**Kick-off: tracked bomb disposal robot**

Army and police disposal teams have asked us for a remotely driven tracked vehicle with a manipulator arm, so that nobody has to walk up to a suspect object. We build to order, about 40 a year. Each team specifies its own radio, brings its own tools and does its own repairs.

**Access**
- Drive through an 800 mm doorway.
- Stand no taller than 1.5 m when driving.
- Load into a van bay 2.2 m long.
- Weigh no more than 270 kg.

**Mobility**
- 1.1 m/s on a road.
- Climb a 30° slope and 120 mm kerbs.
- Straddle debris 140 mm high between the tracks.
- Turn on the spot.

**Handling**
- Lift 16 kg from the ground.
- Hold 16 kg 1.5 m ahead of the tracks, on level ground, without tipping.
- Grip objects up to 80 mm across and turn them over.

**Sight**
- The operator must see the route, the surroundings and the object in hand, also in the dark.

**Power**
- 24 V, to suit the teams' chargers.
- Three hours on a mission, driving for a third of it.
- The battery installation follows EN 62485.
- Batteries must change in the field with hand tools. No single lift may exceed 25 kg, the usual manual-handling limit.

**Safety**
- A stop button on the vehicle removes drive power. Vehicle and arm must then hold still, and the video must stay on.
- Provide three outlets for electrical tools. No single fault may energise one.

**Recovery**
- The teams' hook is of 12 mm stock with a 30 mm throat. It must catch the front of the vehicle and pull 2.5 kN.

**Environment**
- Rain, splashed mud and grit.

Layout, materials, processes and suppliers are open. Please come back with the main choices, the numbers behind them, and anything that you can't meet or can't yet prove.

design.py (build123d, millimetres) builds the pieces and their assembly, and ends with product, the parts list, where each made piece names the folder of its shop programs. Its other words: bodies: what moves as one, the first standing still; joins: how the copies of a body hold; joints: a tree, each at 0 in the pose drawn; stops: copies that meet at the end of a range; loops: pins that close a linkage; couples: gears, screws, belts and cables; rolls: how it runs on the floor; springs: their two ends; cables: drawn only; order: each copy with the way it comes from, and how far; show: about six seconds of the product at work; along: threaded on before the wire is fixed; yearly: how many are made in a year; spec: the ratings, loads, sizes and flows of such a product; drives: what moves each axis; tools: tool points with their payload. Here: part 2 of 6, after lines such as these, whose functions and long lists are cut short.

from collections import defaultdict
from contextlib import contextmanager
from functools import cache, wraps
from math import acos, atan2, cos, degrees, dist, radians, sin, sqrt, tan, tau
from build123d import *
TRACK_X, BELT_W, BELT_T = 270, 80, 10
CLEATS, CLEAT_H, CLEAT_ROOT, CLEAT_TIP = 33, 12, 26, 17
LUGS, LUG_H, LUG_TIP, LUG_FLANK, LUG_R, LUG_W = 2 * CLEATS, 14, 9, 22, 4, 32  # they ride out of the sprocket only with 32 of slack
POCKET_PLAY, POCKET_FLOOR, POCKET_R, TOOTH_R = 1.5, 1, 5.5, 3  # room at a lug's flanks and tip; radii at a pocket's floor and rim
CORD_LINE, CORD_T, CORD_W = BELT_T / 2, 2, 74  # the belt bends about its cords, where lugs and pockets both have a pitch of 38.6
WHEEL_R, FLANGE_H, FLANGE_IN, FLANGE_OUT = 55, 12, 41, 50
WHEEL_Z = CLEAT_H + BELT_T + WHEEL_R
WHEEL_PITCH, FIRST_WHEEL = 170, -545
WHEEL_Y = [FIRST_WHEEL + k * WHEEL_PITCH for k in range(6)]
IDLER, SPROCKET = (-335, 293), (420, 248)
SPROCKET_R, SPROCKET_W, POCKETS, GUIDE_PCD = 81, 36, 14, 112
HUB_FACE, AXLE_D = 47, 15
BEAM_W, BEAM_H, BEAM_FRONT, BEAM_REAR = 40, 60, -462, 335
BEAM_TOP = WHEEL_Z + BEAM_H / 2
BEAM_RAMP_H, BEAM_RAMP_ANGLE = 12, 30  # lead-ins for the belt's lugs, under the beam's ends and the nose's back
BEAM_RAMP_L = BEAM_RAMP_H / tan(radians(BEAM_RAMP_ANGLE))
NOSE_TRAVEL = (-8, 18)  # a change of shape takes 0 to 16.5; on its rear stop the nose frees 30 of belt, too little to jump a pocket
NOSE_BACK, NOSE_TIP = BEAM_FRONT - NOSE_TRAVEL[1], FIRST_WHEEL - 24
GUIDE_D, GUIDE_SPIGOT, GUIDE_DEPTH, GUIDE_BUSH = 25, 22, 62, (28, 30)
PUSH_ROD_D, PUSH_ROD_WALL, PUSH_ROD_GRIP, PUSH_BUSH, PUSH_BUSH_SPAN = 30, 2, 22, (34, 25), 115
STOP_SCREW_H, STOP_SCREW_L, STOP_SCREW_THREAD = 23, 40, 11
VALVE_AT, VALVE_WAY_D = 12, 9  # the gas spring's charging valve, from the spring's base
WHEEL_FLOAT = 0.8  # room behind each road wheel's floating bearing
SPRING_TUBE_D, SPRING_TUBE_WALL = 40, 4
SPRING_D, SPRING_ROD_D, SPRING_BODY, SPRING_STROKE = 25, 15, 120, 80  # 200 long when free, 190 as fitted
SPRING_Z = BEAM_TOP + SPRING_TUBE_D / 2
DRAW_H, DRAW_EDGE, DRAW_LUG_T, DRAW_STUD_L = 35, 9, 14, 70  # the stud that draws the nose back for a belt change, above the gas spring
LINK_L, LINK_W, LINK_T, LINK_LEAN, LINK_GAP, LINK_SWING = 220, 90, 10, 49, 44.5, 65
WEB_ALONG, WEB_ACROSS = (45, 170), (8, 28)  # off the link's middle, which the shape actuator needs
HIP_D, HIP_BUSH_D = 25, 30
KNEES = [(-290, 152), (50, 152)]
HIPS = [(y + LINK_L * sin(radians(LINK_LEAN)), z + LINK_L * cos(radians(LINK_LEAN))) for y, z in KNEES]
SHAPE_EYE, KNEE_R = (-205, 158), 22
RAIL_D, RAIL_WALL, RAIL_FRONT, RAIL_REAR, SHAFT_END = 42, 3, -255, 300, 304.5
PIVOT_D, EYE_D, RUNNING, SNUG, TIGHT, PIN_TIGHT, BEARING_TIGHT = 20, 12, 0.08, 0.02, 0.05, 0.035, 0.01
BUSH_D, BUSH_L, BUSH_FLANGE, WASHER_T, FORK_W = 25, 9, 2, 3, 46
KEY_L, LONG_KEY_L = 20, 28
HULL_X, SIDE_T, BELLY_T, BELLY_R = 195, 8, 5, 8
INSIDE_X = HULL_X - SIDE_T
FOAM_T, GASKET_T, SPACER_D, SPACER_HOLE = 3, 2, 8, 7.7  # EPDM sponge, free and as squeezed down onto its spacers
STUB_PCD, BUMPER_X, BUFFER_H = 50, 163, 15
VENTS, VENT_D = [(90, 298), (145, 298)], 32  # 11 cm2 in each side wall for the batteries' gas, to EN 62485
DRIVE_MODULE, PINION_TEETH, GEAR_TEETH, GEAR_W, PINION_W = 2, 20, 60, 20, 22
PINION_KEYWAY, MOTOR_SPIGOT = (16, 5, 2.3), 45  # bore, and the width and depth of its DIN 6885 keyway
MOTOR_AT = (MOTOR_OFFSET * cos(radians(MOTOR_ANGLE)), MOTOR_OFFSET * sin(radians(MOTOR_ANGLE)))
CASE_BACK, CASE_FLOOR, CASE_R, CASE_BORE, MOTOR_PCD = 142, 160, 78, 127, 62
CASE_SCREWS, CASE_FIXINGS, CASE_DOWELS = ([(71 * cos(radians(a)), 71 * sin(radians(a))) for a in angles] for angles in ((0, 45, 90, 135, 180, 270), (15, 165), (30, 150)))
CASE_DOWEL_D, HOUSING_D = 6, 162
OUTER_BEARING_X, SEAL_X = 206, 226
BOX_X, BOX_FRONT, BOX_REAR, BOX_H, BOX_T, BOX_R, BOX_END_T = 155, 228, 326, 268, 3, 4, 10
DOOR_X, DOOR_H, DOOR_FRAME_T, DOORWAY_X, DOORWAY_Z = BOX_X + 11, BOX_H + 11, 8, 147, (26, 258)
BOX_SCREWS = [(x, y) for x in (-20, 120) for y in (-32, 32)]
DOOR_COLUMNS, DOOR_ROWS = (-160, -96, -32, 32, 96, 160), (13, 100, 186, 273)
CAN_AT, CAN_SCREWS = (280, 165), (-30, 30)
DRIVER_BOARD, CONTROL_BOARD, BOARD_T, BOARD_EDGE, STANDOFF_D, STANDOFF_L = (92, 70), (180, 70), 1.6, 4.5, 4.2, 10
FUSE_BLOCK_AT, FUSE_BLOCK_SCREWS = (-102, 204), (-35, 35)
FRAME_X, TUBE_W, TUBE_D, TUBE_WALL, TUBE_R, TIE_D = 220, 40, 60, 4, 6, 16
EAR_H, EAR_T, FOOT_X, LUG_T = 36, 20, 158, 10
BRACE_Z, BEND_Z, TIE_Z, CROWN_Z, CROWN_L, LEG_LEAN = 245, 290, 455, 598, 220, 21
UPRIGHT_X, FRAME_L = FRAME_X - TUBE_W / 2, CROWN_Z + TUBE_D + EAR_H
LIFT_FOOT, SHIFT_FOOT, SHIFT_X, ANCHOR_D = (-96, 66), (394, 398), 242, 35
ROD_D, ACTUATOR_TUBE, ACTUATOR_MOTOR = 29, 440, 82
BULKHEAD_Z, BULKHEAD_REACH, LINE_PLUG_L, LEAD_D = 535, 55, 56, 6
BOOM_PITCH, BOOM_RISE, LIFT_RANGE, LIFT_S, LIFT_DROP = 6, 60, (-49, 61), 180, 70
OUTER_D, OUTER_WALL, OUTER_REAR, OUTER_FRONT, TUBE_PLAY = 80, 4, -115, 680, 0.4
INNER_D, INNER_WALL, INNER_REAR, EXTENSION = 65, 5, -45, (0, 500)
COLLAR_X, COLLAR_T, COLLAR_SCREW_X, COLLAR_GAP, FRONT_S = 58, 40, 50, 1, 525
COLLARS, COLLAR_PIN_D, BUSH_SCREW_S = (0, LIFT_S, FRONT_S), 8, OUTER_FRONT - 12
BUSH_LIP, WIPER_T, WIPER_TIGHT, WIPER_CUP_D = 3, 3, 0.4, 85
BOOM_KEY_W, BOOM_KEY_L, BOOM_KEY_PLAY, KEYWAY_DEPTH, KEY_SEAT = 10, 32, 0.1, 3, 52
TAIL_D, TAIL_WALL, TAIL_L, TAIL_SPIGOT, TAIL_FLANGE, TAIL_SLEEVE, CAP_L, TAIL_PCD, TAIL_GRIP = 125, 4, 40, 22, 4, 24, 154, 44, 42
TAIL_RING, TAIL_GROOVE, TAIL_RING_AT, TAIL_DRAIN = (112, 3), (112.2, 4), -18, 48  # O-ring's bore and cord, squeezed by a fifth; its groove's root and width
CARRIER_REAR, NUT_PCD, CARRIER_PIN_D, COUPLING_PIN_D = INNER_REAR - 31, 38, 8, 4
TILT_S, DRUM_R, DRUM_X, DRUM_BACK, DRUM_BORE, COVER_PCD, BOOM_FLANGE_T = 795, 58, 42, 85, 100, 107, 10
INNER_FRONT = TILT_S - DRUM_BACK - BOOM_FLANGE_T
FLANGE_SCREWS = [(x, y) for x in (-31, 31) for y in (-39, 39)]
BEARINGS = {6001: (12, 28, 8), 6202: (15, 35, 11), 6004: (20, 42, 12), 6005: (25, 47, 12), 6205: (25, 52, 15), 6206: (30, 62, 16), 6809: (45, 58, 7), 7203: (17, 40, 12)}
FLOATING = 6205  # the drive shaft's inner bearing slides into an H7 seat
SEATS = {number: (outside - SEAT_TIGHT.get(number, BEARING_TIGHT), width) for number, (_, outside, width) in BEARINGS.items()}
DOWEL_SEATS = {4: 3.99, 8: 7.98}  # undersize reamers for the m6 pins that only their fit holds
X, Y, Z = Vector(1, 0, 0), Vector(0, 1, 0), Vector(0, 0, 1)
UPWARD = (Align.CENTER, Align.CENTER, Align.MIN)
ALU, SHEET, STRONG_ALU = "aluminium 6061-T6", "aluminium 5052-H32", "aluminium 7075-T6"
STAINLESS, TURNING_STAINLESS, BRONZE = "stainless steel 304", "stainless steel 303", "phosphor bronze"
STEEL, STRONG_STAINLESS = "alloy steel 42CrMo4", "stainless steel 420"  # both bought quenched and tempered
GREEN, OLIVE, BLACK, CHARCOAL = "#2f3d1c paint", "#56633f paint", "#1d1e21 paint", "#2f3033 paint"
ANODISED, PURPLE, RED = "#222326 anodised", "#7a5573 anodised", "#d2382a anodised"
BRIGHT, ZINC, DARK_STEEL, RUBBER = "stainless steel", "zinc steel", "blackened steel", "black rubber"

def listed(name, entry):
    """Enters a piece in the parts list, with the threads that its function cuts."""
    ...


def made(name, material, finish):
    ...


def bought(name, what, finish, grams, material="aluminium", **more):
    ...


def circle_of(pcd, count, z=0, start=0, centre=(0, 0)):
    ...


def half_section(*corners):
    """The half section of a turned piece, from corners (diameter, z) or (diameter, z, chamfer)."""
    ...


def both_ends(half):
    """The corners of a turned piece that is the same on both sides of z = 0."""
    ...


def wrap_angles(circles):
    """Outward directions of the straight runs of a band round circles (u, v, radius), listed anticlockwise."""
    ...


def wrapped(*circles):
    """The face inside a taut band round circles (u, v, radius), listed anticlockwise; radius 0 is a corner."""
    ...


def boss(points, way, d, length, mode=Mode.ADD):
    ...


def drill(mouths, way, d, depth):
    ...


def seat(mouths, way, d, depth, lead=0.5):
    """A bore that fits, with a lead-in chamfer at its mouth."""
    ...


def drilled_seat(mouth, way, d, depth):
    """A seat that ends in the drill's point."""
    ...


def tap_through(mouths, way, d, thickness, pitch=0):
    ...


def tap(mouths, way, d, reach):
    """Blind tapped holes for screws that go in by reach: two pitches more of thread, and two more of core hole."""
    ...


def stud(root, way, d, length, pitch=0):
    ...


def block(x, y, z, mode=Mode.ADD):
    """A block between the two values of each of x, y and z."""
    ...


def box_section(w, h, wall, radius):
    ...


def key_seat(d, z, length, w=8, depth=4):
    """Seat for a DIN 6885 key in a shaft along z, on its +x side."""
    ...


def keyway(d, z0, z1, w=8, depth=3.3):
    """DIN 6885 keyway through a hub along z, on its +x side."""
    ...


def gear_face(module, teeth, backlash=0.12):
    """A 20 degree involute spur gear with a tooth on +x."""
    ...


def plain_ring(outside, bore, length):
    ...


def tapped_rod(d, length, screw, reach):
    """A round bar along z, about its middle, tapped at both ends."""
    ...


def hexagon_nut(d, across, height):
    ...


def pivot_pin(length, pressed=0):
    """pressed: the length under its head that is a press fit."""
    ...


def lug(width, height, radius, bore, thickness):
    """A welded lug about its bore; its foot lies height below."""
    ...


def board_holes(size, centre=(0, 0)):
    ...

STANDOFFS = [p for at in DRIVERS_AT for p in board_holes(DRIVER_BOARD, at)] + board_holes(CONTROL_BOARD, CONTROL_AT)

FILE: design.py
DOOR_HOLES = [(x, z) for x in DOOR_COLUMNS for z in DOOR_ROWS if abs(x) > DOORWAY_X or not DOORWAY_Z[0] < z < DOORWAY_Z[1]]


def door_land(thickness):
    """The land round the doorway; 9 of it run unbroken inside the screws."""
    with BuildPart() as land:
        with BuildSketch(Plane.XZ):
            RectangleRounded(2 * DOOR_X, DOOR_H, 4, align=(Align.CENTER, Align.MIN))
            with Locations((0, sum(DOORWAY_Z) / 2)):
                RectangleRounded(2 * DOORWAY_X, DOORWAY_Z[1] - DOORWAY_Z[0], 4, mode=Mode.SUBTRACT)
        extrude(amount=-thickness)
    return land.part


@made("Door frame", SHEET, OLIVE)
def make_door_frame():
    with BuildPart() as frame:
        add(door_land(DOOR_FRAME_T))
        tap_through([(x, DOOR_FRAME_T, z) for x, z in DOOR_HOLES], -Y, 4, DOOR_FRAME_T)
    return frame.part


@made("Box door", SHEET, OLIVE)
def make_box_door():
    with BuildPart() as door:
        with BuildSketch(Plane.XZ):
            RectangleRounded(2 * DOOR_X, DOOR_H, 4, align=(Align.CENTER, Align.MIN))
        extrude(amount=-BOX_T)
        drill([(x, 0, z) for x, z in DOOR_HOLES], Y, 4.5, BOX_T)
        drill([(x, 0, z) for x, z in STANDOFFS], Y, STANDOFF_D, BOX_T)
        drill([(FUSE_BLOCK_AT[0] + x, 0, FUSE_BLOCK_AT[1]) for x in FUSE_BLOCK_SCREWS], Y, 4.5, BOX_T)
    return door.part


@made("Door gasket", "foam", RUBBER)
def make_door_gasket():
    with BuildPart() as gasket:
        add(door_land(FOAM_T))
        drill([(x, 0, z) for x, z in DOOR_HOLES], Y, SPACER_HOLE, FOAM_T)
    return gasket.part


@bought("Fuse block", "six-way fuse block, 20 A a way, with negative bar", "black plastic", 110, "plastic")
def make_fuse_block():
    with BuildPart() as fuses:
        block((-28, 28), (-22, 22), (0, 26))
        block((-41, 41), (-10, 10), (0, 4))
        drill([(x, 0, 0) for x in FUSE_BLOCK_SCREWS], Z, 4.5, 4)
    return fuses.part


@bought("Breather", "membrane vent M12 x 1", "black plastic", 6, "plastic")
def make_breather():
    with BuildPart() as vent:
        revolve(half_section((0, 0), (18, 0), (18, 7, 1), (0, 7)))
        stud((0, 0, 0), -Z, 12, 8)
    return vent.part


@bought("Hull vent", "splash-proof mushroom vent M32 x 1.5 with gauze, 5.7 cm2 free", GREEN, 30)
def make_hull_vent():
    with BuildPart() as vent:
        revolve(half_section((0, 0), (42, 0), (42, 17, 2), (0, 17)))
        stud((0, 0, 0), -Z, VENT_D, SIDE_T)
        drill([Z * -SIDE_T], Z, 27, SIDE_T + 13)
        for across in (((-21, 21), (-8, 8)), ((-8, 8), (-21, 21))):
            block(*across, (3, 13), Mode.SUBTRACT)
    return vent.part


@listed("Standoff", {"bought": f"STANDOFF M3x{STANDOFF_L}"})
def make_standoff():
    return plain_ring(STANDOFF_D, 3, STANDOFF_L)


def bare_board(size):
    with BuildPart() as board:
        Box(*size, BOARD_T, align=UPWARD)
        drill([(x, y, 0) for x, y in board_holes(size)], Z, 3.2, BOARD_T)
    return board.part


@made("Driver board", "FR4", "green plastic")
def make_driver_board():
    return bare_board(DRIVER_BOARD)


@made("Control board", "FR4", "green plastic")
def make_control_board():
    return bare_board(CONTROL_BOARD)


@bought("Radio", "sealed data radio 24 V 10 W with video switch and a 12 V converter with four current-limited outlets", BLACK, 950)
def make_radio():
    (x0, y0), (x1, y1) = BOX_SCREWS[0], BOX_SCREWS[-1]
    with BuildPart() as radio:
        block((x0 + 10, x1 - 10), (y0 - 15, y1 + 15), (0, 26))
        fillet(radio.edges().filter_by(Axis.Z), 6)
        for x in range(x0 + 22, x1 - 20, 12):
            block((x, x + 5), (y0 - 15, y1 + 15), (21, 26), Mode.SUBTRACT)
        block((x0 - 8, x1 + 8), (y0 - 8, y1 + 8), (0, 4))
        drill([(x, y, 0) for x, y in BOX_SCREWS], Z, 6.6, 4)
    return radio.part


@bought("Video transmitter", "video transmitter 12 V 5 W in a sealed can", BLACK, 340)
def make_video_transmitter():
    with BuildPart() as can:
        boss([(25, 0, -52)], Z, 46, 104)
        fillet(can.edges().filter_by(GeomType.CIRCLE), 3)
        block((0, 4), (-37, 37), (-12, 12))
        drill([(0, y, 0) for y in CAN_SCREWS], X, 4.5, 4)
    return can.part


# ---------------------------------------------------------------- track drive: z runs outward along the sprocket's axis from the hull's middle
TRACK_MOTOR = "DC motor 24 V 500 W with two-speed planetary gearbox 7:1 and 27:1, spring brake and encoder"


@bought("Track motor", TRACK_MOTOR, "black paint", 9200, "steel")
def make_track_motor():
    with BuildPart() as motor:  # spigot, gearbox, motor, brake, encoder
        revolve(half_section((16.4, 0), (16.4, 4), (MOTOR_SPIGOT - RUNNING, 4, 0.5), (MOTOR_SPIGOT - RUNNING, 0), (92, 0, 2), (92, -72), (100, -72, 2), (100, -205, 3), (84, -205), (84, -240, 3),
                             (50, -240), (50, -258, 3), (0, -258), (0, -30), (16.4, -30)))
        tap(circle_of(MOTOR_PCD, 4), -Z, 6, 9)
    return motor.part


@bought("Track motor shaft", TRACK_MOTOR, "steel", 115, "steel")
def make_track_motor_shaft():
    with BuildPart() as shaft:
        revolve(half_section((0, -29.5), (16 + SNUG, -29.5), (16 + SNUG, 41, 1), (0, 41)))
        block((5, 10), (-2.5, 2.5), (21, 39))  # DIN 6885 key 5 x 5
    return shaft.part


@made("Gear case", ALU, "aluminium")
def make_gear_case():
    with BuildPart() as case:
        extrude(Plane.XY.offset(CASE_BACK) * wrapped((0, 0, CASE_R), (*MOTOR_AT, 48)), INSIDE_X - CASE_BACK, dir=Z)
        drill([(0, 0, INSIDE_X)], -Z, CASE_BORE, INSIDE_X - CASE_FLOOR)
        drill([(*MOTOR_AT, INSIDE_X)], -Z, 78, INSIDE_X - CASE_FLOOR)
        seat([(0, 0, CASE_FLOOR)], -Z, SEATS[FLOATING][0], SEATS[FLOATING][1] + 0.3)  # with the shaft's end play
        drill([(0, 0, CASE_FLOOR)], -Z, 42, 16)
        drill([(*MOTOR_AT, CASE_FLOOR)], -Z, MOTOR_SPIGOT, CASE_FLOOR - CASE_BACK)
        drill(circle_of(MOTOR_PCD, 4, CASE_FLOOR, centre=MOTOR_AT), -Z, 6.6, CASE_FLOOR - CASE_BACK)
        drill(circle_of(MOTOR_PCD, 4, CASE_FLOOR, centre=MOTOR_AT), -Z, 11, 7)
        tap([(u, v, INSIDE_X) for u, v in CASE_SCREWS + CASE_FIXINGS], -Z, 6, 14)
        drill([(u, v, INSIDE_X) for u, v in CASE_DOWELS], -Z, CASE_DOWEL_D, 12)
    return case.part


@made("Drive pinion", STEEL, DARK_STEEL)
def make_drive_pinion():
    with BuildPart() as pinion:
        extrude(gear_face(DRIVE_MODULE, PINION_TEETH), PINION_W, dir=Z)
        seat([(0, 0, 0)], Z, PINION_KEYWAY[0], PINION_W)
        keyway(PINION_KEYWAY[0], 0, PINION_W, *PINION_KEYWAY[1:])
    return pinion.part


@made("Drive gear", STEEL, DARK_STEEL)
def make_drive_gear():
    with BuildPart() as gear:
        extrude(gear_face(DRIVE_MODULE, GEAR_TEETH), GEAR_W, dir=Z)
        seat([(0, 0, GEAR_W)], -Z, 30, GEAR_W)
        keyway(30, 0, GEAR_W)
    return gear.part


GEAR_X = CASE_FLOOR + 2
DRIVE_KEYS = [(30, GEAR_X + GEAR_W / 2 - 0.5, KEY_L), (25, TRACK_X, LONG_KEY_L)]


@made("Drive shaft", STEEL, ZINC)
def make_drive_shaft():
    small, large, hub, end = 25 + BEARING_TIGHT, 30 + BEARING_TIGHT, TRACK_X - SPROCKET_W / 2, TRACK_X + SPROCKET_W / 2 - 0.5
    with BuildPart() as shaft:
        revolve(half_section((0, CASE_FLOOR - 14.5), (small, CASE_FLOOR - 14.5, 1), (small, CASE_FLOOR), (30 + TIGHT, CASE_FLOOR, 0.5), (30 + TIGHT, GEAR_X + GEAR_W), (37, GEAR_X + GEAR_W),
                             (37, OUTER_BEARING_X), (large, OUTER_BEARING_X), (large, hub, 0.5), (25 - SNUG, hub), (25 - SNUG, end, 1), (0, end)))
        for key in DRIVE_KEYS:
            key_seat(*key)
        tap([(0, 0, end)], -Z, 8, 13)
    return shaft.part


@made("Bearing housing", ALU, ANODISED)
def make_bearing_housing():
    spigot, flange, shoulder = INSIDE_X - 2, HULL_X + 8, OUTER_BEARING_X + BEARINGS[6206][2]
    with BuildPart() as housing:
        revolve(half_section((SEATS[6206][0], spigot, 1), (CASE_BORE - RUNNING, spigot, 0.5), (CASE_BORE - RUNNING, HULL_X), (HOUSING_D, HULL_X), (HOUSING_D, flange, 1), (96, flange),
                             (78, flange + 12), (78, SEAL_X + 10, 2), (38, SEAL_X + 10), (38, SEAL_X + 7), (47, SEAL_X + 7), (47, shoulder, 1), (SEATS[6206][0], shoulder)))
        drill([(u, v, flange) for u, v in CASE_SCREWS], -Z, 6.6, 8)
        drill([(u, v, flange) for u, v in CASE_FIXINGS], -Z, 11, 8)
    return housing.part


def lip_seal(shaft, outside, width):
    with BuildPart() as seal:
        revolve(half_section((outside + 0.2, 0), (outside + 0.2, width), (shaft - 0.4, width), (shaft - 0.4, 2), (shaft + 3, 2), (shaft + 3, width - 2), (outside - 3, width - 2), (outside - 3, 0)))
    return seal.part


@bought("Shaft seal", "double-lip shaft seal 30 x 47 x 7", RUBBER, 14, "rubber NBR")
def make_shaft_seal():
    return lip_seal(30, 47, 7)


def lug_face(tip, height, radius, past):
    """The section of a lug or its pocket: it hangs below y = 0."""
    root = tip / 2 + (height + past) * tan(radians(LUG_FLANK))
    with BuildSketch() as face:
        Polygon((-tip / 2, -height), (tip / 2, -height), (root, past), (-root, past), align=None)
        fillet(face.vertices().group_by(Axis.Y)[0], radius)
    return face.sketch


@made("Sprocket", STRONG_ALU, ANODISED)
def make_sprocket():
    """Its pockets have the lugs' flanks, so that each drives on its whole face."""
    floor = LUG_TIP + 2 * (POCKET_PLAY - POCKET_FLOOR * tan(radians(LUG_FLANK)))
    pocket = lug_face(floor, LUG_H + POCKET_FLOOR, POCKET_R, 1)
    with BuildPart() as sprocket:
        with BuildSketch() as outline:
            Circle(SPROCKET_R)
            with PolarLocations(SPROCKET_R, POCKETS):
                add(pocket, rotation=-90, mode=Mode.SUBTRACT)
            fillet([v for v in outline.vertices() if Vector(v).length > SPROCKET_R - 0.1], TOOTH_R)
        extrude(amount=SPROCKET_W / 2, both=True)
        seat([(0, 0, -SPROCKET_W / 2)], Z, 25, SPROCKET_W)
        keyway(25, -SPROCKET_W / 2, SPROCKET_W / 2)
        tap_through(circle_of(GUIDE_PCD, 4, -SPROCKET_W / 2), Z, 6, SPROCKET_W)
        for start in (30, 60):
            drill(circle_of(GUIDE_PCD - 4, 4, -SPROCKET_W / 2, start), Z, 18, SPROCKET_W)
    return sprocket.part


@made("Guide disc", ALU, ANODISED)
def make_guide_disc():
    back, tread, rim = SPROCKET_W / 2, 2 * SPROCKET_R, 2 * (SPROCKET_R + FLANGE_H)
    with BuildPart() as disc:
        revolve(half_section((80, back), (tread, back, 1), (tread, FLANGE_IN), (rim, FLANGE_IN, 2), (rim, FLANGE_OUT, 2), (tread - 16, FLANGE_OUT, 2), (tread - 16, back + 6), (80, back + 6)))
        drill(circle_of(GUIDE_PCD, 4, back), Z, 6.6, 6)
        for start in (30, 60):
            drill(circle_of(GUIDE_PCD - 4, 4, back, start), Z, 18, 6)
    return disc.part


# ---------------------------------------------------------------- running gear
BELT_WHEELS = [(WHEEL_Y[0], WHEEL_Z, WHEEL_R), (WHEEL_Y[-1], WHEEL_Z, WHEEL_R), (*SPROCKET, SPROCKET_R), (*IDLER, WHEEL_R)]


def belt_loop(depth):
    """The face inside the line that runs so far outside the belt's inner face."""
    return wrapped(*[(y, z, r + depth) for y, z, r in BELT_WHEELS])


def belt_stations(count):
    """Stations on the belt's inner face, evenly spaced along its cords from the sprocket's rearmost point on; each one's +y points out of the loop."""
    angles, runs = wrap_angles(BELT_WHEELS), []
    for k, (wheel, after) in enumerate(zip(BELT_WHEELS, [*BELT_WHEELS[1:], BELT_WHEELS[0]])):
        runs.append((wheel, angles[k - 1], (angles[k] - angles[k - 1]) % tau * (wheel[2] + CORD_LINE), sqrt(dist(wheel[:2], after[:2]) ** 2 - (wheel[2] - after[2]) ** 2)))
    length = sum(arc + straight for *_, arc, straight in runs)
    first = sum(arc + straight for *_, arc, straight in runs[:2]) + -angles[1] % tau * (SPROCKET_R + CORD_LINE)
    for n in range(count):
        s = (first + n * length / count) % length
        for (y, z, r), start, arc, straight in runs:
            if s <= arc + straight:
                a, past = start + min(s, arc) / (r + CORD_LINE), max(s - arc, 0)
                yield Location((y + r * cos(a) - past * sin(a), z + r * sin(a) + past * cos(a), 0), (0, 0, degrees(a) - 90))
                break
            s -= arc + straight


@bought("Track cords", "endless wound aramid cord ply 74 x 2 x 2547, dipped for bonding, 40 kN breaking load", "#b9a24a fabric", 450, "aramid")
def make_track_cords():
    with BuildPart() as ply:
        with BuildSketch(Plane.YZ):
            add(belt_loop(CORD_LINE + CORD_T / 2))
            add(belt_loop(CORD_LINE - CORD_T / 2), mode=Mode.SUBTRACT)
        extrude(amount=CORD_W / 2, both=True)
    return ply.part


@made("Track", "rubber NR", "#4a4947 rubber")
def make_track():
    """Vulcanised round its ply of cords."""
    cords, drive_lug = make_track_cords(), lug_face(LUG_TIP, LUG_H, LUG_R, 1)
    with BuildPart() as track:
        with BuildSketch(Plane.YZ):
            add(belt_loop(BELT_T))
            add(belt_loop(0), mode=Mode.SUBTRACT)
            with Locations(*belt_stations(CLEATS)):
                Polygon((-CLEAT_ROOT / 2, BELT_T - 2), (CLEAT_ROOT / 2, BELT_T - 2), (CLEAT_TIP / 2, BELT_T + CLEAT_H + 1), (-CLEAT_TIP / 2, BELT_T + CLEAT_H + 1), align=None)
            add(belt_loop(BELT_T + CLEAT_H), mode=Mode.INTERSECT)
        extrude(amount=BELT_W / 2, both=True)
        with BuildSketch(Plane.YZ):
            with Locations(*belt_stations(LUGS)):
                add(drive_lug)
        extrude(amount=LUG_W / 2, both=True)
        with BuildSketch(*[Plane.YZ.offset(s * BELT_W / 2) for s in (1, -1)]):  # left by the mould's forked pins, which hold the ply's edges
            with Locations(*belt_stations(CLEATS)), Locations((0, CORD_LINE)):
                Circle(CORD_T)
        extrude(amount=BELT_W - CORD_W, both=True, mode=Mode.SUBTRACT)
        add(cords, mode=Mode.SUBTRACT)
    return track.part


@made("Road wheel", ALU, ANODISED)
def make_road_wheel():
    back, tread, rim = BEAM_W / 2, 2 * WHEEL_R, 2 * (WHEEL_R + FLANGE_H)
    with BuildPart() as wheel:
        revolve(half_section((AXLE_D, back, 0.5), (20.5, back), (20.5, back + 1.5), (tread, back + 1.5, 1), (tread, FLANGE_IN), (rim, FLANGE_IN, 2), (rim, FLANGE_OUT, 2),
                             (42, FLANGE_OUT, 1), (42, HUB_FACE), (AXLE_D, HUB_FACE)))
        drill(circle_of(80, 6, FLANGE_OUT), -Z, 10, FLANGE_OUT - back)
    return wheel.part


@made("Wheel axle", STRONG_STAINLESS, BRIGHT)
def make_wheel_axle():
    collar, end = BEAM_W / 2 - BEARINGS[6202][2], HUB_FACE - 0.5
    half = [(19, collar), (AXLE_D + BEARING_TIGHT, collar), (AXLE_D + BEARING_TIGHT, BEAM_W / 2 - 1), (AXLE_D - SNUG, BEAM_W / 2 - 0.5), (AXLE_D - SNUG, end, 0.5), (0, end)]
    with BuildPart() as axle:
        revolve(half_section(*both_ends(half)))
        for s in (1, -1):
            tap([(0, 0, s * end)], Z * -s, 8, 13)
    return axle.part


def wheel_seats(stations):
    """The bearing on the -x side is pressed home and locates the axle; the other floats in a deeper H7 seat."""
    _, outside, width = BEARINGS[6202]
    seat([(-BEAM_W / 2, y, 0) for y in stations], X, *SEATS[6202])
    seat([(BEAM_W / 2, y, 0) for y in stations], -X, outside, width + WHEEL_FLOAT)
    drill([(-BEAM_W / 2, y, 0) for y in stations], X, 30, BEAM_W)


def beam_blank():
    with BuildPart() as blank:
        block((-BEAM_W / 2, BEAM_W / 2), (BEAM_FRONT, BEAM_REAR), (-BEAM_H / 2, BEAM_H / 2))
    return blank.part


@made("Wheel beam", ALU, BLACK)
def make_wheel_beam():
    with BuildPart() as beam:
        add(beam_blank())
        sole = beam.faces().sort_by(Axis.Z)[0]
        chamfer(sole.edges().filter_by(Axis.X), BEAM_RAMP_L, BEAM_RAMP_H, reference=sole)
        wheel_seats(WHEEL_Y[1:])
        drilled_seat(Y * BEAM_FRONT, Y, GUIDE_BUSH[0], GUIDE_DEPTH)
        tap([(0, BEAM_FRONT, STOP_SCREW_H)], Y, 6, STOP_SCREW_THREAD)
    return beam.part


@made("Beam lug", ALU, BLACK)
def make_beam_lug():
    return lug(2 * KNEE_R, KNEES[0][1] - BEAM_TOP, KNEE_R, BUSH_D, BEAM_W)


@made("Actuator lug", ALU, BLACK)
def make_actuator_lug():
    return lug(40, SHAPE_EYE[1] - BEAM_TOP, 15, EYE_D, EAR_T)


SPRING_SEAT = KNEES[0][0] - KNEE_R
PUSH_ROD_L, PUSH_ROD_SEAT = SPRING_SEAT - BEAM_FRONT - 1 + PUSH_ROD_GRIP, PUSH_ROD_D - RUNNING - TIGHT


@made("Spring tube", ALU, BLACK)
def make_spring_tube():
    length = SPRING_SEAT - BEAM_FRONT
    with BuildPart() as tube:
        add(plain_ring(SPRING_TUBE_D, SPRING_TUBE_D - 2 * SPRING_TUBE_WALL, length))
        drilled_seat(Z * length, -Z, PUSH_BUSH[0], PUSH_BUSH_SPAN)
    return tube.part


@made("Draw lug", ALU, BLACK)
def make_draw_lug():
    """A saddle welded on the spring tube, whose bore is finished afterwards; the draw stud's nut pulls against it."""
    with BuildPart() as saddle:
        add(lug(SPRING_TUBE_D + 8, DRAW_H, 14, 9, DRAW_LUG_T))
        drill([(-DRAW_LUG_T / 2, 0, -DRAW_H)], X, SPRING_TUBE_D, DRAW_LUG_T)
    return saddle.part


@bought("Draw stud", f"threaded stud M8 x {DRAW_STUD_L}, class 8.8", ZINC, 22, "steel")
def make_draw_stud():
    with BuildPart() as rod:
        stud((0, 0, 0), Z, 8, DRAW_STUD_L)
    return rod.part


@bought("Draw nut", "self-locking hexagon nut M8 with nylon ring", ZINC, 6, "steel")
def make_draw_nut():
    return hexagon_nut(8, 13, 8)


def slide_bush(rod, outside, length):
    with BuildPart() as bush:
        revolve(half_section((rod + 0.1, -length), (outside + 0.1, -length, 0.5), (outside + 0.1, 0), (rod + 0.1, 0, 0.5)))
    return bush.part


@bought("Guide bush", "dry-running polymer plain bush 25 x 28 x 30 with wiper lip", "dark grey plastic", 6, "plastic")
def make_guide_bush():
    return slide_bush(GUIDE_D, *GUIDE_BUSH)


@bought("Push rod bush", "dry-running polymer plain bush 30 x 34 x 25 with wiper lip", "dark grey plastic", 7, "plastic")
def make_push_rod_bush():
    return slide_bush(PUSH_ROD_D, *PUSH_BUSH)


# As fitted it pushes with 2820 N and keeps 1660 N in the belt, against the 1220 N of a track that pulls in reverse;
# at the drive's peak of 1740 N the nose gives 9, which frees 15 of belt
GAS_SPRING = f"nitrogen gas spring {SPRING_D} x {SPRING_BODY + SPRING_STROKE}, {SPRING_STROKE} stroke, with M6 side port: at 153 bar 2700 N extended and 4050 N shut"


@bought("Track spring", GAS_SPRING, DARK_STEEL, 230, "steel")
def make_track_spring():
    with BuildPart() as cylinder:
        revolve(half_section((0, 0), (SPRING_D, 0, 1), (SPRING_D, SPRING_BODY, 1), (0, SPRING_BODY)))
        drill([Z * SPRING_BODY], -Z, SPRING_ROD_D + 0.1, SPRING_STROKE + 21)
        tap([(SPRING_D / 2, 0, VALVE_AT)], -X, 6, 6)
    return cylinder.part


@bought("Track spring rod", GAS_SPRING, "chrome", 135, "steel")
def make_track_spring_rod():
    with BuildPart() as rod:
        revolve(half_section((0, 0), (SPRING_ROD_D, 0, 0.5), (SPRING_ROD_D, SPRING_STROKE + 20), (0, SPRING_STROKE + 20)))
    return rod.part


@bought("Charging valve", "nitrogen charging and bleed valve M6, 250 bar, with dust cap", ZINC, 9, "steel")
def make_charging_valve():
    with BuildPart() as valve:
        revolve(half_section((0, 0), (8, 0), (8, 20, 1), (0, 20)))
        with BuildSketch(Plane.XY.offset(8.5)):
            RegularPolygon(5, 6, major_radius=False)
        extrude(amount=5)
        stud((0, 0, 0), -Z, 6, 6)
    return valve.part


@bought("Stop screw", f"shoulder screw ISO 7379 8 x {STOP_SCREW_L}, M6", BRIGHT, 23, "stainless steel")
def make_stop_screw():
    top = STOP_SCREW_L + 5.5
    with BuildPart() as screw:
        revolve(half_section((0, 0), (8, 0), (8, STOP_SCREW_L), (13, STOP_SCREW_L), (13, top, 0.5), (0, top)))
        stud((0, 0, 0), -Z, 6, STOP_SCREW_THREAD)
        with BuildSketch(Plane.XY.offset(top)):
            RegularPolygon(2, 6, major_radius=False)
        extrude(amount=-3.3, mode=Mode.SUBTRACT)
    return screw.part


@made("Beam nose", ALU, ANODISED)
def make_beam_nose():
    tip, back, rod = NOSE_TIP - FIRST_WHEEL, NOSE_BACK - FIRST_WHEEL, SPRING_Z - WHEEL_Z
    top = rod + SPRING_TUBE_D / 2
    ramp = (back - BEAM_RAMP_L, -BEAM_H / 2, 0), (back, BEAM_RAMP_H - BEAM_H / 2, 0)
    with BuildPart() as nose:
        extrude(Plane.YZ * wrapped((tip + 20, 20 - BEAM_H / 2, 20), *ramp, (back, top, 0), (back - 24, top - 10, 10), (tip + 8, BEAM_H / 2 - 5, 8)), BEAM_W / 2, both=True)
        block((-BEAM_W / 2, BEAM_W / 2), (back - DRAW_LUG_T, back), (top - 1, rod + DRAW_H + DRAW_EDGE))  # the draw stud's ear
        tap_through([(0, back, rod + DRAW_H)], -Y, 8, DRAW_LUG_T)
        wheel_seats([0])
        seat([(0, back, 0)], -Y, GUIDE_SPIGOT, 36)
        seat([(0, back, rod)], -Y, PUSH_ROD_SEAT, PUSH_ROD_GRIP)
        drill([(0, tip, STOP_SCREW_H)], Y, 8.5, back - tip)
        drill([(0, tip, STOP_SCREW_H)], Y, 13.5, BEAM_FRONT - STOP_SCREW_L - NOSE_TRAVEL[0] - NOSE_TIP)
        drill([(BEAM_W / 2, back - PUSH_ROD_GRIP + VALVE_AT, rod)], -X, VALVE_WAY_D, BEAM_W)  # the push rod shuts the inboard one
    return nose.part


@made("Guide rod", STRONG_STAINLESS, BRIGHT)
def make_guide_rod():
    """Slides in the beam's end, and keeps the nose upright."""
    d, end = GUIDE_D - RUNNING, GUIDE_DEPTH - 1
    with BuildPart() as rod:
        revolve(half_section((0, -33), (GUIDE_SPIGOT + PIN_TIGHT, -33, 1), (GUIDE_SPIGOT + PIN_TIGHT, 0), (d, 0), (d, end, 1), (0, end)))
    return rod.part


@made("Push rod", STRONG_STAINLESS, BRIGHT)
def make_push_rod():
    """A ground tube round the gas spring; it carries the nose in the two bushes of the spring tube."""
    d, bore = PUSH_ROD_D - RUNNING, PUSH_ROD_D - 2 * PUSH_ROD_WALL
    with BuildPart() as rod:
        revolve(half_section((bore, 0), (d, 0, 0.4), (d, PUSH_ROD_L, 0.4), (bore, PUSH_ROD_L)))
        drill([(d / 2, 0, VALVE_AT)], -X, VALVE_WAY_D, 2 * PUSH_ROD_WALL)
    return rod.part


@made("Link plate", ALU, CHARCOAL)
def make_link_plate():
    with BuildPart() as plate:
        extrude(wrapped((0, 0, KNEE_R + 3), (LINK_L / 2, 30 - LINK_W / 2, 30), (LINK_L, 0, KNEE_R), (LINK_L / 2, LINK_W / 2 - 30, 30)), LINK_T / 2, both=True)
        drill([(0, 0, LINK_T / 2)], -Z, HIP_BUSH_D, LINK_T)
        drill([(LINK_L, 0, LINK_T / 2)], -Z, PIVOT_D, LINK_T)
    return plate.part


@made("Link web", ALU, CHARCOAL)
def make_link_web():
    """Welded between a link's two plates, which then take a side load as the flanges of one beam."""
    with BuildPart() as web:
        block(WEB_ALONG, WEB_ACROSS, (-LINK_GAP / 2, LINK_GAP / 2))
    return web.part


@made("Link pin", TURNING_STAINLESS, BRIGHT)
def make_link_pin():
    return pivot_pin(LINK_GAP + 2 * LINK_T, pressed=LINK_T)


@made("Cross shaft", STEEL, ZINC)
def make_cross_shaft():
    return tapped_rod(HIP_D - RUNNING, 2 * SHAFT_END, 8, 13)


SLEEVE_D, SLEEVE_L = HIP_D + 16, TRACK_X - LINK_GAP / 2 - LINK_T - BUSH_FLANGE - 0.25 - HULL_X


@made("Shaft sleeve", ALU, "aluminium")
def make_shaft_sleeve():
    """Set-screwed to the cross shaft against the hull's side."""
    with BuildPart() as sleeve:
        revolve(half_section((HIP_D, 0, 0.5), (SLEEVE_D, 0, 0.5), (SLEEVE_D, SLEEVE_L, 1), (HIP_D, SLEEVE_L, 0.5)))
        tap_through([(0, SLEEVE_D / 2, 15)], -Y, 6, 9)
    return sleeve.part


@made("Side rail", ALU, CHARCOAL)
def make_side_rail():
    with BuildPart() as rail:
        boss([(0, RAIL_FRONT, 0)], Y, RAIL_D, RAIL_REAR - RAIL_FRONT)
        drill([(0, RAIL_FRONT, 0)], Y, RAIL_D - 2 * RAIL_WALL, RAIL_REAR - RAIL_FRONT)
        drill([(-RAIL_D / 2, y, 0) for y, _ in HIPS], X, 9, 6)
        drill([(RAIL_D / 2, y, 0) for y, _ in HIPS], -X, 14, 6)
    return rail.part


@bought("Rail cap", "ribbed end plug for 42 x 3 tube", "black plastic", 9, "plastic")
def make_rail_cap():
    bore = RAIL_D - 2 * RAIL_WALL + TIGHT
    with BuildPart() as cap:
        revolve(half_section((0, 0), (bore - 4, 0), (bore - 4, -14), (bore, -14, 1), (bore, 0), (RAIL_D, 0), (RAIL_D, 5, 3), (0, 5)))
    return cap.part


SHAPE_ACTUATOR = "linear actuator 24 V 100 W, 4500 N at 10 mm/s, 165 stroke, self-locking, 11000 N static load, with end switches and potentiometer"


@bought("Shape actuator", SHAPE_ACTUATOR, BLACK, 2400)
def make_shape_actuator():
    with BuildPart() as case:
        extrude(Plane.YZ * wrapped((0, 0, 13), (13, 24, 0), (-13, 24, 0)), FORK_W / 2, both=True)
        block((-EAR_T / 2 - 0.3, EAR_T / 2 + 0.3), (-14, 14), (-14, 24), Mode.SUBTRACT)
        extrude(Plane.XY.offset(24) * wrapped((0, 0, 21), (0, 44, 21)), 42, dir=Z)
        boss([(0, 0, 66)], Z, 38, 196)
        boss([(0, 44, 66)], Z, 41, 95)
        drill([(0, 0, 262)], -Z, 24.2, 215)
        drill([(-FORK_W / 2, 0, 0)], X, EYE_D, FORK_W)
    return case.part


@bought("Shape actuator rod", SHAPE_ACTUATOR, "chrome", 600, "steel")
def make_shape_actuator_rod():
    with BuildPart() as rod:
        boss([(0, 0, 0)], -Z, 24, 228)
        boss([(-21.5, 0, 0)], X, HIP_D + 12, 43)
        drill([(-21.5, 0, 0)], X, HIP_D, 43)
    return rod.part


IDLER_SPAN = 38

@made("Idler stub", STEEL, ZINC)
def make_idler_stub():
    shoulder, end = TRACK_X - IDLER_SPAN, TRACK_X + IDLER_SPAN - 0.5
    with BuildPart() as stub:
        revolve(half_section((0, HULL_X - 6), (PIVOT_D - RUNNING, HULL_X - 6, 1), (PIVOT_D - RUNNING, HULL_X), (68, HULL_X), (68, HULL_X + 8, 1), (32, HULL_X + 8),
                             (26, HULL_X + 14), (26, shoulder), (20, shoulder), (20, end, 1), (0, end)))
        drill(circle_of(STUB_PCD, 4, HULL_X, 45), Z, 9, 8)
        tap([(0, 0, end)], -Z, 8, 13)
    return stub.part


@made("Idler", ALU, ANODISED)
def make_idler():
    tread, rim, shoulder = 2 * WHEEL_R, 2 * (WHEEL_R + FLANGE_H), IDLER_SPAN - BEARINGS[6004][2]
    half = [(tread - 2 * LUG_H - 6, 20), (tread, 20), (tread, FLANGE_IN), (rim, FLANGE_IN), (rim, FLANGE_OUT, 2), (SEATS[6004][0], FLANGE_OUT, 1), (SEATS[6004][0], shoulder), (36, shoulder)]
    with BuildPart() as idler:
        revolve(half_section(*both_ends(half)))
    return idler.part


@made("Idler spacer", ALU, "aluminium")
def make_idler_spacer():
    return plain_ring(26, 20.5, 2 * (IDLER_SPAN - BEARINGS[6004][2]))


# ---------------------------------------------------------------- A-frame
def cross_member(length):
    with BuildPart() as member:
        extrude(Plane.YZ * box_section(TUBE_D, TUBE_D, TUBE_WALL, TUBE_R), length / 2, both=True)
    return member.part


def mitre(z, lean):
    return Plane((0, 0, z), z_dir=(sin(radians(lean)), 0, cos(radians(lean))))


SILL_CLIPS, CROWN_CLIPS = [(s * 198, EAR_H + TUBE_D / 2) for s in (1, -1)], [(-60, CROWN_Z + TUBE_D / 2)]
BRACE_CLIPS, TAIL_CLIP_X = (-130, 130), -80  # behind brace and crown, for the three leads from the box
LEG_L = (CROWN_Z - BEND_Z) / cos(radians(LEG_LEAN))


@made("Frame sill", ALU, BLACK)
def make_frame_sill():
    with BuildPart() as sill:
        add(cross_member(2 * FRAME_X))
        tap_through([(x, -TUBE_D / 2, 0) for x, _ in SILL_CLIPS], Y, 4, TUBE_WALL)
    return sill.part


@made("Frame brace", ALU, BLACK)
def make_frame_brace():
    with BuildPart() as brace:
        add(cross_member(2 * (FRAME_X - TUBE_W)))
        tap_through([(x, TUBE_D / 2, 0) for x in (*BRACE_CLIPS, TAIL_CLIP_X)], -Y, 4, TUBE_WALL)
    return brace.part


@made("Frame crown", ALU, BLACK)
def make_frame_crown():
    with BuildPart() as crown:
        add(cross_member(CROWN_L))
        tap_through([(x, -TUBE_D / 2, 0) for x, _ in CROWN_CLIPS], Y, 4, TUBE_WALL)
        tap_through([(TAIL_CLIP_X, TUBE_D / 2, 0)], -Y, 4, TUBE_WALL)
    return crown.part


@made("Frame upright", ALU, BLACK)
def make_frame_upright():
    with BuildPart() as upright:
        extrude(Plane.XY.offset(EAR_H + TUBE_D) * box_section(TUBE_W, TUBE_D, TUBE_WALL, TUBE_R), BEND_Z)
        split(bisect_by=mitre(BEND_Z, -LEG_LEAN / 2), keep=Keep.BOTTOM)
        drill([(-TUBE_W / 2, 0, BRACE_Z)], X, ANCHOR_D, TUBE_W)
    return upright.part


@made("Frame leg", ALU, BLACK)
def make_frame_leg():
    with BuildPart() as leg:
        extrude(Plane.XY.offset(-10) * box_section(TUBE_W, TUBE_D, TUBE_WALL, TUBE_R), LEG_L + 20)
        split(bisect_by=mitre(0, LEG_LEAN / 2), keep=Keep.TOP)
        split(bisect_by=mitre(LEG_L, LEG_LEAN), keep=Keep.BOTTOM)
    return leg.part


TIE_X = UPRIGHT_X - (TIE_Z - BEND_Z) * tan(radians(LEG_LEAN)) - TUBE_W / 2 / cos(radians(LEG_LEAN))


@made("Frame tie", ALU, "#8d9088 paint")
def make_frame_tie():
    with BuildPart() as tie:
        Cylinder(TIE_D / 2, 2 * TIE_X + 20)
        split(bisect_by=mitre(TIE_X, LEG_LEAN), keep=Keep.BOTTOM)
        split(bisect_by=mitre(-TIE_X, -LEG_LEAN), keep=Keep.TOP)
    return tie.part


@made("Frame ear", ALU, BLACK)
def make_frame_ear():
    return lug(48, EAR_H, 23, BUSH_D, EAR_T)


@made("Lift lug", ALU, BLACK)
def make_lift_lug():
    return lug(46, -LIFT_FOOT[0] - TUBE_D / 2, 17, EYE_D, 8)


@made("Connector bracket", ALU, BLACK)
def make_connector_bracket():
    with BuildPart() as bracket:
        add(lug(48, BULKHEAD_REACH, 32, 31, 8))
        tap_through([(4, s * 24, 0) for s in (1, -1)], -X, 4, 8)
    return bracket.part


@bought("Coil connector", "MIL-DTL-5015 bulkhead connector pair, 19 poles, with backshells and a capped branch", "#4f5443 paint", 340)
def make_coil_connector():
    with BuildPart() as connector:
        revolve(half_section((0, -62), (20, -62), (26, -44), (26, -30), (30, -30), (30, 0), (36, 0), (36, 26, 2), (28, 26), (28, 44), (34, 44, 1), (34, 60, 1), (22, 60), (18, 80), (0, 80)))
        with BuildSketch():
            SlotOverall(60, 36, rotation=90)
        extrude(amount=3)
        drill([(0, s * 24, 0) for s in (1, -1)], Z, 4.5, 3)
        for start, d, length in ((0, 18, 60), (38, 24, 8), (56, 30, 22)):
            boss([(start, 0, 14)], X, d, length)
    return connector.part


@bought("Tube cap", "ribbed end plug for 60 x 60 x 4 tube", "black plastic", 18, "plastic")
def make_tube_cap():
    with BuildPart() as cap:
        with BuildSketch():
            RectangleRounded(TUBE_D, TUBE_D, TUBE_R)
        extrude(amount=3)
        extrude(box_section(TUBE_D - 2 * TUBE_WALL, TUBE_D - 2 * TUBE_WALL, 1.5, 2), -14)
    return cap.part


CLIP_EYE, SMALL_CLIP_EYE = (19, 0, 8), (14, 0, 5.5)


def p_clip(d, eye):
    with BuildPart() as clip:
        block((-8, eye[0]), (-7.5, 7.5), (0, 1.5))
        boss([Vector(eye) - Y * 7.5], Y, d + 3.5, 15)
        drill([Vector(eye) - Y * 7.5], Y, d, 15)
        drill([(0, 0, 0)], Z, 4.5, 1.5)
    return clip.part


@bought("Cable clip", "stainless P-clip DIN 3016, 12 mm, for M4", BRIGHT, 9, "steel")
def make_cable_clip():
    return p_clip(12, CLIP_EYE)


@bought("Small clip", "stainless P-clip DIN 3016, 7 mm, for M4", BRIGHT, 6, "steel")
def make_small_clip():
    return p_clip(7, SMALL_CLIP_EYE)


ACTUATOR = "linear actuator 24 V 150 W, 6000 N at 15 mm/s, 305 stroke, with load brake, adjustable end switches and potentiometer"
ROD_L = 400


def actuator_eye(way, bore):
    """An eye through the end of a round bar at the origin; a large one stands in a boss."""
    if bore > EYE_D:
        boss([way * -(ROD_D / 2 + 0.2)], way, bore + 16, ROD_D + 0.4)
    drill([way * -ROD_D], way, bore, 2 * ROD_D)


def arm_actuator(eye_way, bore):
    """Rear eye at the origin, cover tube along z, gearbox and parallel motor toward +x."""
    with BuildPart() as case:
        for z, height, grow in ((24, 30, 0), (54, 6, 2), (60, 26, 0)):
            extrude(Plane.XY.offset(z) * wrapped((0, 0, 30 + grow), (ACTUATOR_MOTOR, 0, 36 + grow)), height, dir=Z)
        fillet(case.edges().group_by(Axis.Z)[0] + case.edges().group_by(Axis.Z)[-1], 5)
        revolve(half_section((0, -15), (ROD_D, -15, 2), (ROD_D, 30), (56, 30), (56, 96, 2), (50, 96), (50, ACTUATOR_TUBE - 16), (53, ACTUATOR_TUBE - 16), (53, ACTUATOR_TUBE, 3),
                             (0, ACTUATOR_TUBE)))
        drill([Z * ACTUATOR_TUBE], -Z, ROD_D + 0.2, ACTUATOR_TUBE - 70)
        for z, height, d in ((86, 12, 67), (98, 66, 63), (164, 12, 65), (176, 5, 26)):
            boss([(ACTUATOR_MOTOR, 0, z)], Z, d, height)
        boss([(ACTUATOR_MOTOR + s * 22, 0, 176) for s in (1, -1)], Z, 8, 3)
        for way in (Y, -Y):  # the screws of the wiper's cap
            boss([way * 25 + Z * (ACTUATOR_TUBE - 10)], way, 8, 4)
        actuator_eye(eye_way, bore)
    return case.part


@bought("Lift actuator", ACTUATOR, "#28292b paint", 4300)
def make_lift_actuator():
    return arm_actuator(X, EYE_D)


@bought("Shift actuator", ACTUATOR, "#28292b paint", 4300)
def make_shift_actuator():
    return arm_actuator(Y, PIVOT_D)


def actuator_rod(bore):
    with BuildPart() as rod:
        revolve(half_section((0, -ROD_L), (ROD_D, -ROD_L), (ROD_D, 15, 2), (0, 15)))
        actuator_eye(X, bore)
    return rod.part


@bought("Actuator rod", ACTUATOR, BRIGHT, 1200, "steel")
def make_actuator_rod():
    return actuator_rod(EYE_D)


@bought("Shift actuator rod", ACTUATOR, BRIGHT, 1200, "steel")
def make_shift_actuator_rod():
    return actuator_rod(PIVOT_D)


# ---------------------------------------------------------------- boom
TAIL_SCREW_S, CAP_SCREW_S, CARRIER_PIN_S = OUTER_REAR + 11, OUTER_REAR - 11, INNER_REAR + 16
RADIAL_SCREWS = [Vector(p) for p in circle_of(2, 3, start=90)]
GEARBOX_SCREWS = [way * -TAIL_PCD / 2 for way in RADIAL_SCREWS]
COUPLING_PIN_S, COUPLING_SCREW_S, TAIL_PLUG_S = OUTER_REAR - 10, OUTER_REAR - 28, OUTER_REAR - 64
KEYWAY = (FRONT_S - EXTENSION[1], INNER_FRONT - BOOM_KEY_L / 2 - 5)  # it runs on under the wiper, whose tongue never leaves it
TAIL_SLEEVE_D = TAIL_D - 2 * TAIL_WALL - TUBE_PLAY
PIN_WAYS = [(X, 5, 6), (-X, 6.8, 8)]  # side, bore and plug's thread of the ways in for the coupling's pin and for the anvil behind it


def key_slot(y, z, depth, travel=0, play=BOOM_KEY_PLAY):
    """The boom key's slot about station z, cut upward from height y."""
    with BuildSketch(Plane.XZ.offset(-y)) as slot:
        with Locations((0, z)):
            SlotOverall(BOOM_KEY_L + travel + play, BOOM_KEY_W + play, rotation=90)
    extrude(slot.sketch, depth, dir=Y, mode=Mode.SUBTRACT)


@made("Outer tube", ALU, BLACK)
def make_outer_tube():
    """Its bore is honed for the slide ring."""
    with BuildPart() as tube:
        boss([Z * OUTER_REAR], Z, OUTER_D, OUTER_FRONT - OUTER_REAR)
        Hole(OUTER_D / 2 - OUTER_WALL)
        key_slot(-OUTER_D / 2, FRONT_S, 8)
        drill([(0, OUTER_D / 2, station) for station in COLLARS], -Y, COLLAR_PIN_D, 8)
        drill([(0, -OUTER_D / 2, OUTER_REAR + TAIL_SPIGOT + 1)], Y, 4, 8)  # drain and vent at the low end
        for way in RADIAL_SCREWS:
            tap_through([way * OUTER_D / 2 + Z * BUSH_SCREW_S], -way, 4, OUTER_WALL + 0.5)
            drill([way * OUTER_D / 2 + Z * TAIL_SCREW_S], -way, 5.5, 8)
    return tube.part


@made("Inner tube", ALU, ANODISED)
def make_inner_tube():
    """Ground outside, where it runs in the front bush."""
    with BuildPart() as tube:
        boss([Z * INNER_REAR], Z, INNER_D, INNER_FRONT - INNER_REAR)
        Hole(INNER_D / 2 - INNER_WALL)
        key_slot(-INNER_D / 2, sum(KEYWAY) / 2, KEYWAY_DEPTH, KEYWAY[1] - KEYWAY[0], 2 * BOOM_KEY_PLAY)
        drill([(-INNER_D / 2, 0, CARRIER_PIN_S)], X, CARRIER_PIN_D, INNER_D)
    return tube.part


@made("Boom flange", ALU, ANODISED)
def make_boom_flange():
    with BuildPart() as flange:
        with BuildSketch():
            RectangleRounded(2 * DRUM_X, 100, 10)
            Circle(20, mode=Mode.SUBTRACT)
        extrude(amount=BOOM_FLANGE_T)
        drill([(x, y, 0) for x, y in FLANGE_SCREWS], Z, 9, BOOM_FLANGE_T)
    return flange.part


@made("Front bush", "acetal (POM)", "black plastic")
def make_front_bush():
    bore, outside = INNER_D + 0.3, OUTER_D - 2 * OUTER_WALL - TUBE_PLAY
    with BuildPart() as bush:
        revolve(half_section((bore, -60), (outside, -60, 1), (outside, 0), (OUTER_D - TUBE_PLAY, 0), (OUTER_D - TUBE_PLAY, BUSH_LIP, 0.5), (bore, BUSH_LIP, 0.5)))
        for way in RADIAL_SCREWS:
            drill([way * outside / 2 + Z * (BUSH_SCREW_S - OUTER_FRONT)], -way, 4.2, 5)
    return bush.part


@made("Boom wiper", "rubber NBR", RUBBER)
def make_boom_wiper():
    """It hugs the inner tube, and its tongue fills the keyway."""
    with BuildPart() as wiper:
        with BuildSketch():
            Circle((OUTER_D - 1) / 2)
            Circle(INNER_D / 2 - WIPER_TIGHT, mode=Mode.SUBTRACT)
            with Locations((0, KEYWAY_DEPTH - INNER_D / 2)):
                Rectangle(BOOM_KEY_W + WIPER_TIGHT, KEYWAY_DEPTH + 1, align=(Align.CENTER, Align.MAX))
        extrude(amount=WIPER_T)
    return wiper.part


@made("Wiper cup", ALU, ANODISED)
def make_wiper_cup():
    bore, floor, mouth = OUTER_D + TUBE_PLAY, BUSH_LIP + WIPER_T - WIPER_TIGHT, INNER_D + 4
    with BuildPart() as cup:
        revolve(half_section((bore, -20, 0.5), (WIPER_CUP_D, -20, 0.5), (WIPER_CUP_D, floor + 3, 1), (mouth, floor + 3), (mouth, floor), (bore, floor)))
        for way in RADIAL_SCREWS:
            drill([way * WIPER_CUP_D / 2 + Z * (BUSH_SCREW_S - OUTER_FRONT)], -way, 4.2, 4)
    return cup.part


@made("Slide ring", "acetal (POM)", "white plastic")
def make_slide_ring():
    outside = OUTER_D - 2 * OUTER_WALL - TUBE_PLAY
    with BuildPart() as ring:
        revolve(half_section((55, 0), (outside, 0, 1), (outside, 25, 1), (55, 25, 0.5)))
    return ring.part


@made("Nut carrier", ALU, "aluminium")
def make_nut_carrier():
    """Its skirt meets the tail housing when the boom is right in."""
    d, skirt = INNER_D - 2 * INNER_WALL - 0.1, OUTER_REAR + TAIL_SPIGOT
    with BuildPart() as carrier:
        revolve(half_section((28, CARRIER_REAR, 0.5), (58, CARRIER_REAR), (58, skirt, 0.5), (68, skirt, 0.5), (68, CARRIER_REAR + 6),
                             (d, CARRIER_REAR + 6), (d, INNER_REAR + 30, 1), (28, INNER_REAR + 30)))
        tap(circle_of(NUT_PCD, 4, CARRIER_REAR, 45), Z, 5, 10)
        drill([(-d / 2, 0, CARRIER_PIN_S)], X, DOWEL_SEATS[CARRIER_PIN_D], d)
    return carrier.part


LEAD_SCREW = "lead screw Tr16 x 4 with machined end and flanged bronze nut"


@bought("Lead screw", LEAD_SCREW, "steel", 770, "steel")
def make_lead_screw():
    shoulder = OUTER_REAR + TAIL_SPIGOT
    with BuildPart() as screw:
        revolve(half_section((0, OUTER_REAR - 17), (12, OUTER_REAR - 17, 0.5), (12, shoulder), (16, shoulder), (16, INNER_REAR + EXTENSION[1] + 15, 1), (0, INNER_REAR + EXTENSION[1] + 15)))
        drill([(-6, 0, COUPLING_PIN_S)], X, COUPLING_PIN_D, 12)
    return screw.part


@bought("Lead nut", LEAD_SCREW, "bronze", 230, "bronze")
def make_lead_nut():
    with BuildPart() as nut:
        revolve(half_section((16.2, -10), (48, -10), (48, 0), (27.95, 0), (27.95, 30, 0.5), (16.2, 30)))
        drill(circle_of(NUT_PCD, 4, -10, 45), Z, 5.5, 10)
    return nut.part


@made("Tail housing", ALU, ANODISED)
def make_tail_housing():
    spigot, sleeve, (bore, width), root = OUTER_D - 2 * OUTER_WALL - TUBE_PLAY, TAIL_SLEEVE_D, SEATS[6001], TAIL_GROOVE[0]
    rear, front = (TAIL_RING_AT + s * TAIL_GROOVE[1] / 2 for s in (-1, 1))
    with BuildPart() as housing:
        revolve(half_section((34, -TAIL_L, 0.5), (78, -TAIL_L, 1), (78, -TAIL_SLEEVE), (sleeve, -TAIL_SLEEVE, 1), (sleeve, rear), (root, rear), (root, front), (sleeve, front),
                             (sleeve, -TAIL_FLANGE), (TAIL_D, -TAIL_FLANGE), (TAIL_D, 0, 2), (spigot, 0), (spigot, TAIL_SPIGOT, 1), (bore, TAIL_SPIGOT, 0.5),
                             (bore, TAIL_SPIGOT - width), (23, TAIL_SPIGOT - width), (23, width), (bore, width), (bore, 0, 0.5), (34, 0)))
        for d, depth in ((4.5, TAIL_SPIGOT + TAIL_L), (8, TAIL_SPIGOT + TAIL_L - TAIL_GRIP)):  # the gearbox is screwed on from the front
            drill([p + Z * TAIL_SPIGOT for p in GEARBOX_SCREWS], -Z, d, depth)
        for way in RADIAL_SCREWS:
            tap([way * spigot / 2 + Z * (TAIL_SCREW_S - OUTER_REAR)], -way, 5, 8)
            tap([way * sleeve / 2 + Z * (CAP_SCREW_S - OUTER_REAR)], -way, 5, 8)
        drill([(sleeve / 2, 0, COUPLING_SCREW_S - OUTER_REAR)], -X, 6.6, sleeve / 2)  # ways in to the coupling; those outside the O-ring are plugged
        for way, d, thread in PIN_WAYS:
            mouth = way * sleeve / 2 + Z * (COUPLING_PIN_S - OUTER_REAR)
            drill([mouth], -way, d, sleeve / 2)
            tap_through([mouth], -way, thread, 10)
    return housing.part


@listed("Tail ring", {"bought": f"ORING {TAIL_RING[0]}x{TAIL_RING[1]}", "material": "rubber NBR"})
def make_tail_ring():
    with BuildPart() as ring:
        Torus(sum(TAIL_RING) / 2, TAIL_RING[1] / 2)
    return ring.part


@made("Screw coupling", TURNING_STAINLESS, BRIGHT)
def make_screw_coupling():
    with BuildPart() as coupling:
        revolve(half_section((8, -36), (24, -36, 0.5), (24, -2), (16.5, -2), (16.5, 0), (12, 0, 0.3), (12, -18), (8, -18)))
        drill([(12, 0, COUPLING_PIN_S - OUTER_REAR)], -X, DOWEL_SEATS[COUPLING_PIN_D], 24)
        tap_through([(12, 0, COUPLING_SCREW_S - OUTER_REAR)], -X, 5, 9)
    return coupling.part


ENCODER = "multi-turn absolute encoder (4096 turns, no battery; four wires: 24 V and half-duplex RS-485)"
EXTENSION_MOTOR = f"disc-armature DC motor 24 V 120 W, 110 x 46, with 52 mm planetary gearbox 5:1 and {ENCODER}"


def flatted_shaft(d, length, inside=12):
    """A shaft with a flat on its +x side."""
    with BuildPart() as shaft:
        revolve(half_section((0, -inside), (d, -inside), (d, length, 0.5), (0, length)))
        block((d / 2 - 1, d), (-d, d), (3, length), Mode.SUBTRACT)
    return shaft.part


@bought("Extension motor", EXTENSION_MOTOR, "zinc steel", 2300, "steel")
def make_extension_motor():
    with BuildPart() as motor:  # encoder, motor, gearbox
        revolve(half_section((0, -115), (36, -115, 1), (36, -91), (110, -91, 3), (110, -45, 3), (52, -45), (52, 0),
                             (33.95, 0), (33.95, 3, 0.5), (8.2, 3), (8.2, -12.2), (0, -12.2)))
        tap(GEARBOX_SCREWS, -Z, 4, 8)
    return motor.part


@bought("Extension motor shaft", EXTENSION_MOTOR, "steel", 13, "steel")
def make_extension_motor_shaft():
    return flatted_shaft(8, 20)


@made("Tail cap", ALU, BLACK)
def make_tail_cap():
    with BuildPart() as cap:
        boss([Z * -TAIL_FLANGE], -Z, TAIL_D, CAP_L)
        seat([Z * -TAIL_FLANGE], -Z, TAIL_D - 2 * TAIL_WALL, CAP_L, 1)
        for way in RADIAL_SCREWS:
            drill([way * TAIL_D / 2 + Z * (CAP_SCREW_S - OUTER_REAR)], -way, 5.5, 8)
        tap_through([(0, -TAIL_D / 2, TAIL_PLUG_S - OUTER_REAR)], Y, 12, 5)
    return cap.part


@made("Tail lid", ALU, BLACK)
def make_tail_lid():
    with BuildPart() as lid:
        Cylinder(TAIL_D / 2 - 1, 4, align=UPWARD)
        tap_through([(0, TAIL_DRAIN, 4)], -Z, 12, 4)
    return lid.part


@bought("Drain plug", "breather drain M12 x 1", "black plastic", 6, "plastic")
def make_drain_plug():
    with BuildPart() as drain:
        revolve(half_section((0, 0), (17, 0), (17, 6, 1), (0, 6)))
        stud((0, 0, 0), -Z, 12, 4)
    return drain.part


def collar_half(*corners):
    """The lower half of a split collar, from the corners of its outline below the split; a third number rounds that corner."""
    top = -COLLAR_GAP / 2
    with BuildPart() as collar:
        with BuildSketch() as outline:
            Polygon((COLLAR_X, top), (-COLLAR_X, top), *[c[:2] for c in corners], align=None)
            for x, y, radius in (c for c in corners if len(c) > 2):
                fillet(outline.vertices().sort_by_distance((x, y, 0))[0], radius)
            Circle(OUTER_D / 2, mode=Mode.SUBTRACT)
        extrude(amount=COLLAR_T / 2, both=True)
        tap([(s * COLLAR_SCREW_X, top, z) for s in (1, -1) for z in COLLAR_SCREWS], -Y, 6, 10)
    return collar.part


COLLAR_SCREWS, KEY_SCREWS, ARM_SCREW_X = (-10, 10), (-11, 11), 43


@made("Pivot collar", ALU, ANODISED)
def make_pivot_collar():
    bottom = -BOOM_RISE - 20
    with BuildPart() as collar:
        add(collar_half((-COLLAR_X, bottom, 3), (COLLAR_X, bottom, 3)))
        seat([(COLLAR_X, -BOOM_RISE, 0)], -X, PIVOT_D, 2 * COLLAR_X)
        tap_through([(0, -BOOM_RISE, -COLLAR_T / 2)], Z, 6, 11)
    return collar.part


@made("Lift collar", ALU, ANODISED)
def make_lift_collar():
    half = [(15, -47, 9), (15, -LIFT_DROP - 16), (FORK_W / 2, -LIFT_DROP - 16), (FORK_W / 2, -52, 9), (COLLAR_X, -24, 9)]
    with BuildPart() as collar:
        add(collar_half(*[(-x, *rest) for x, *rest in reversed(half)], *half))
        seat([(FORK_W / 2, -LIFT_DROP, 0)], -X, EYE_D, FORK_W)
    return collar.part
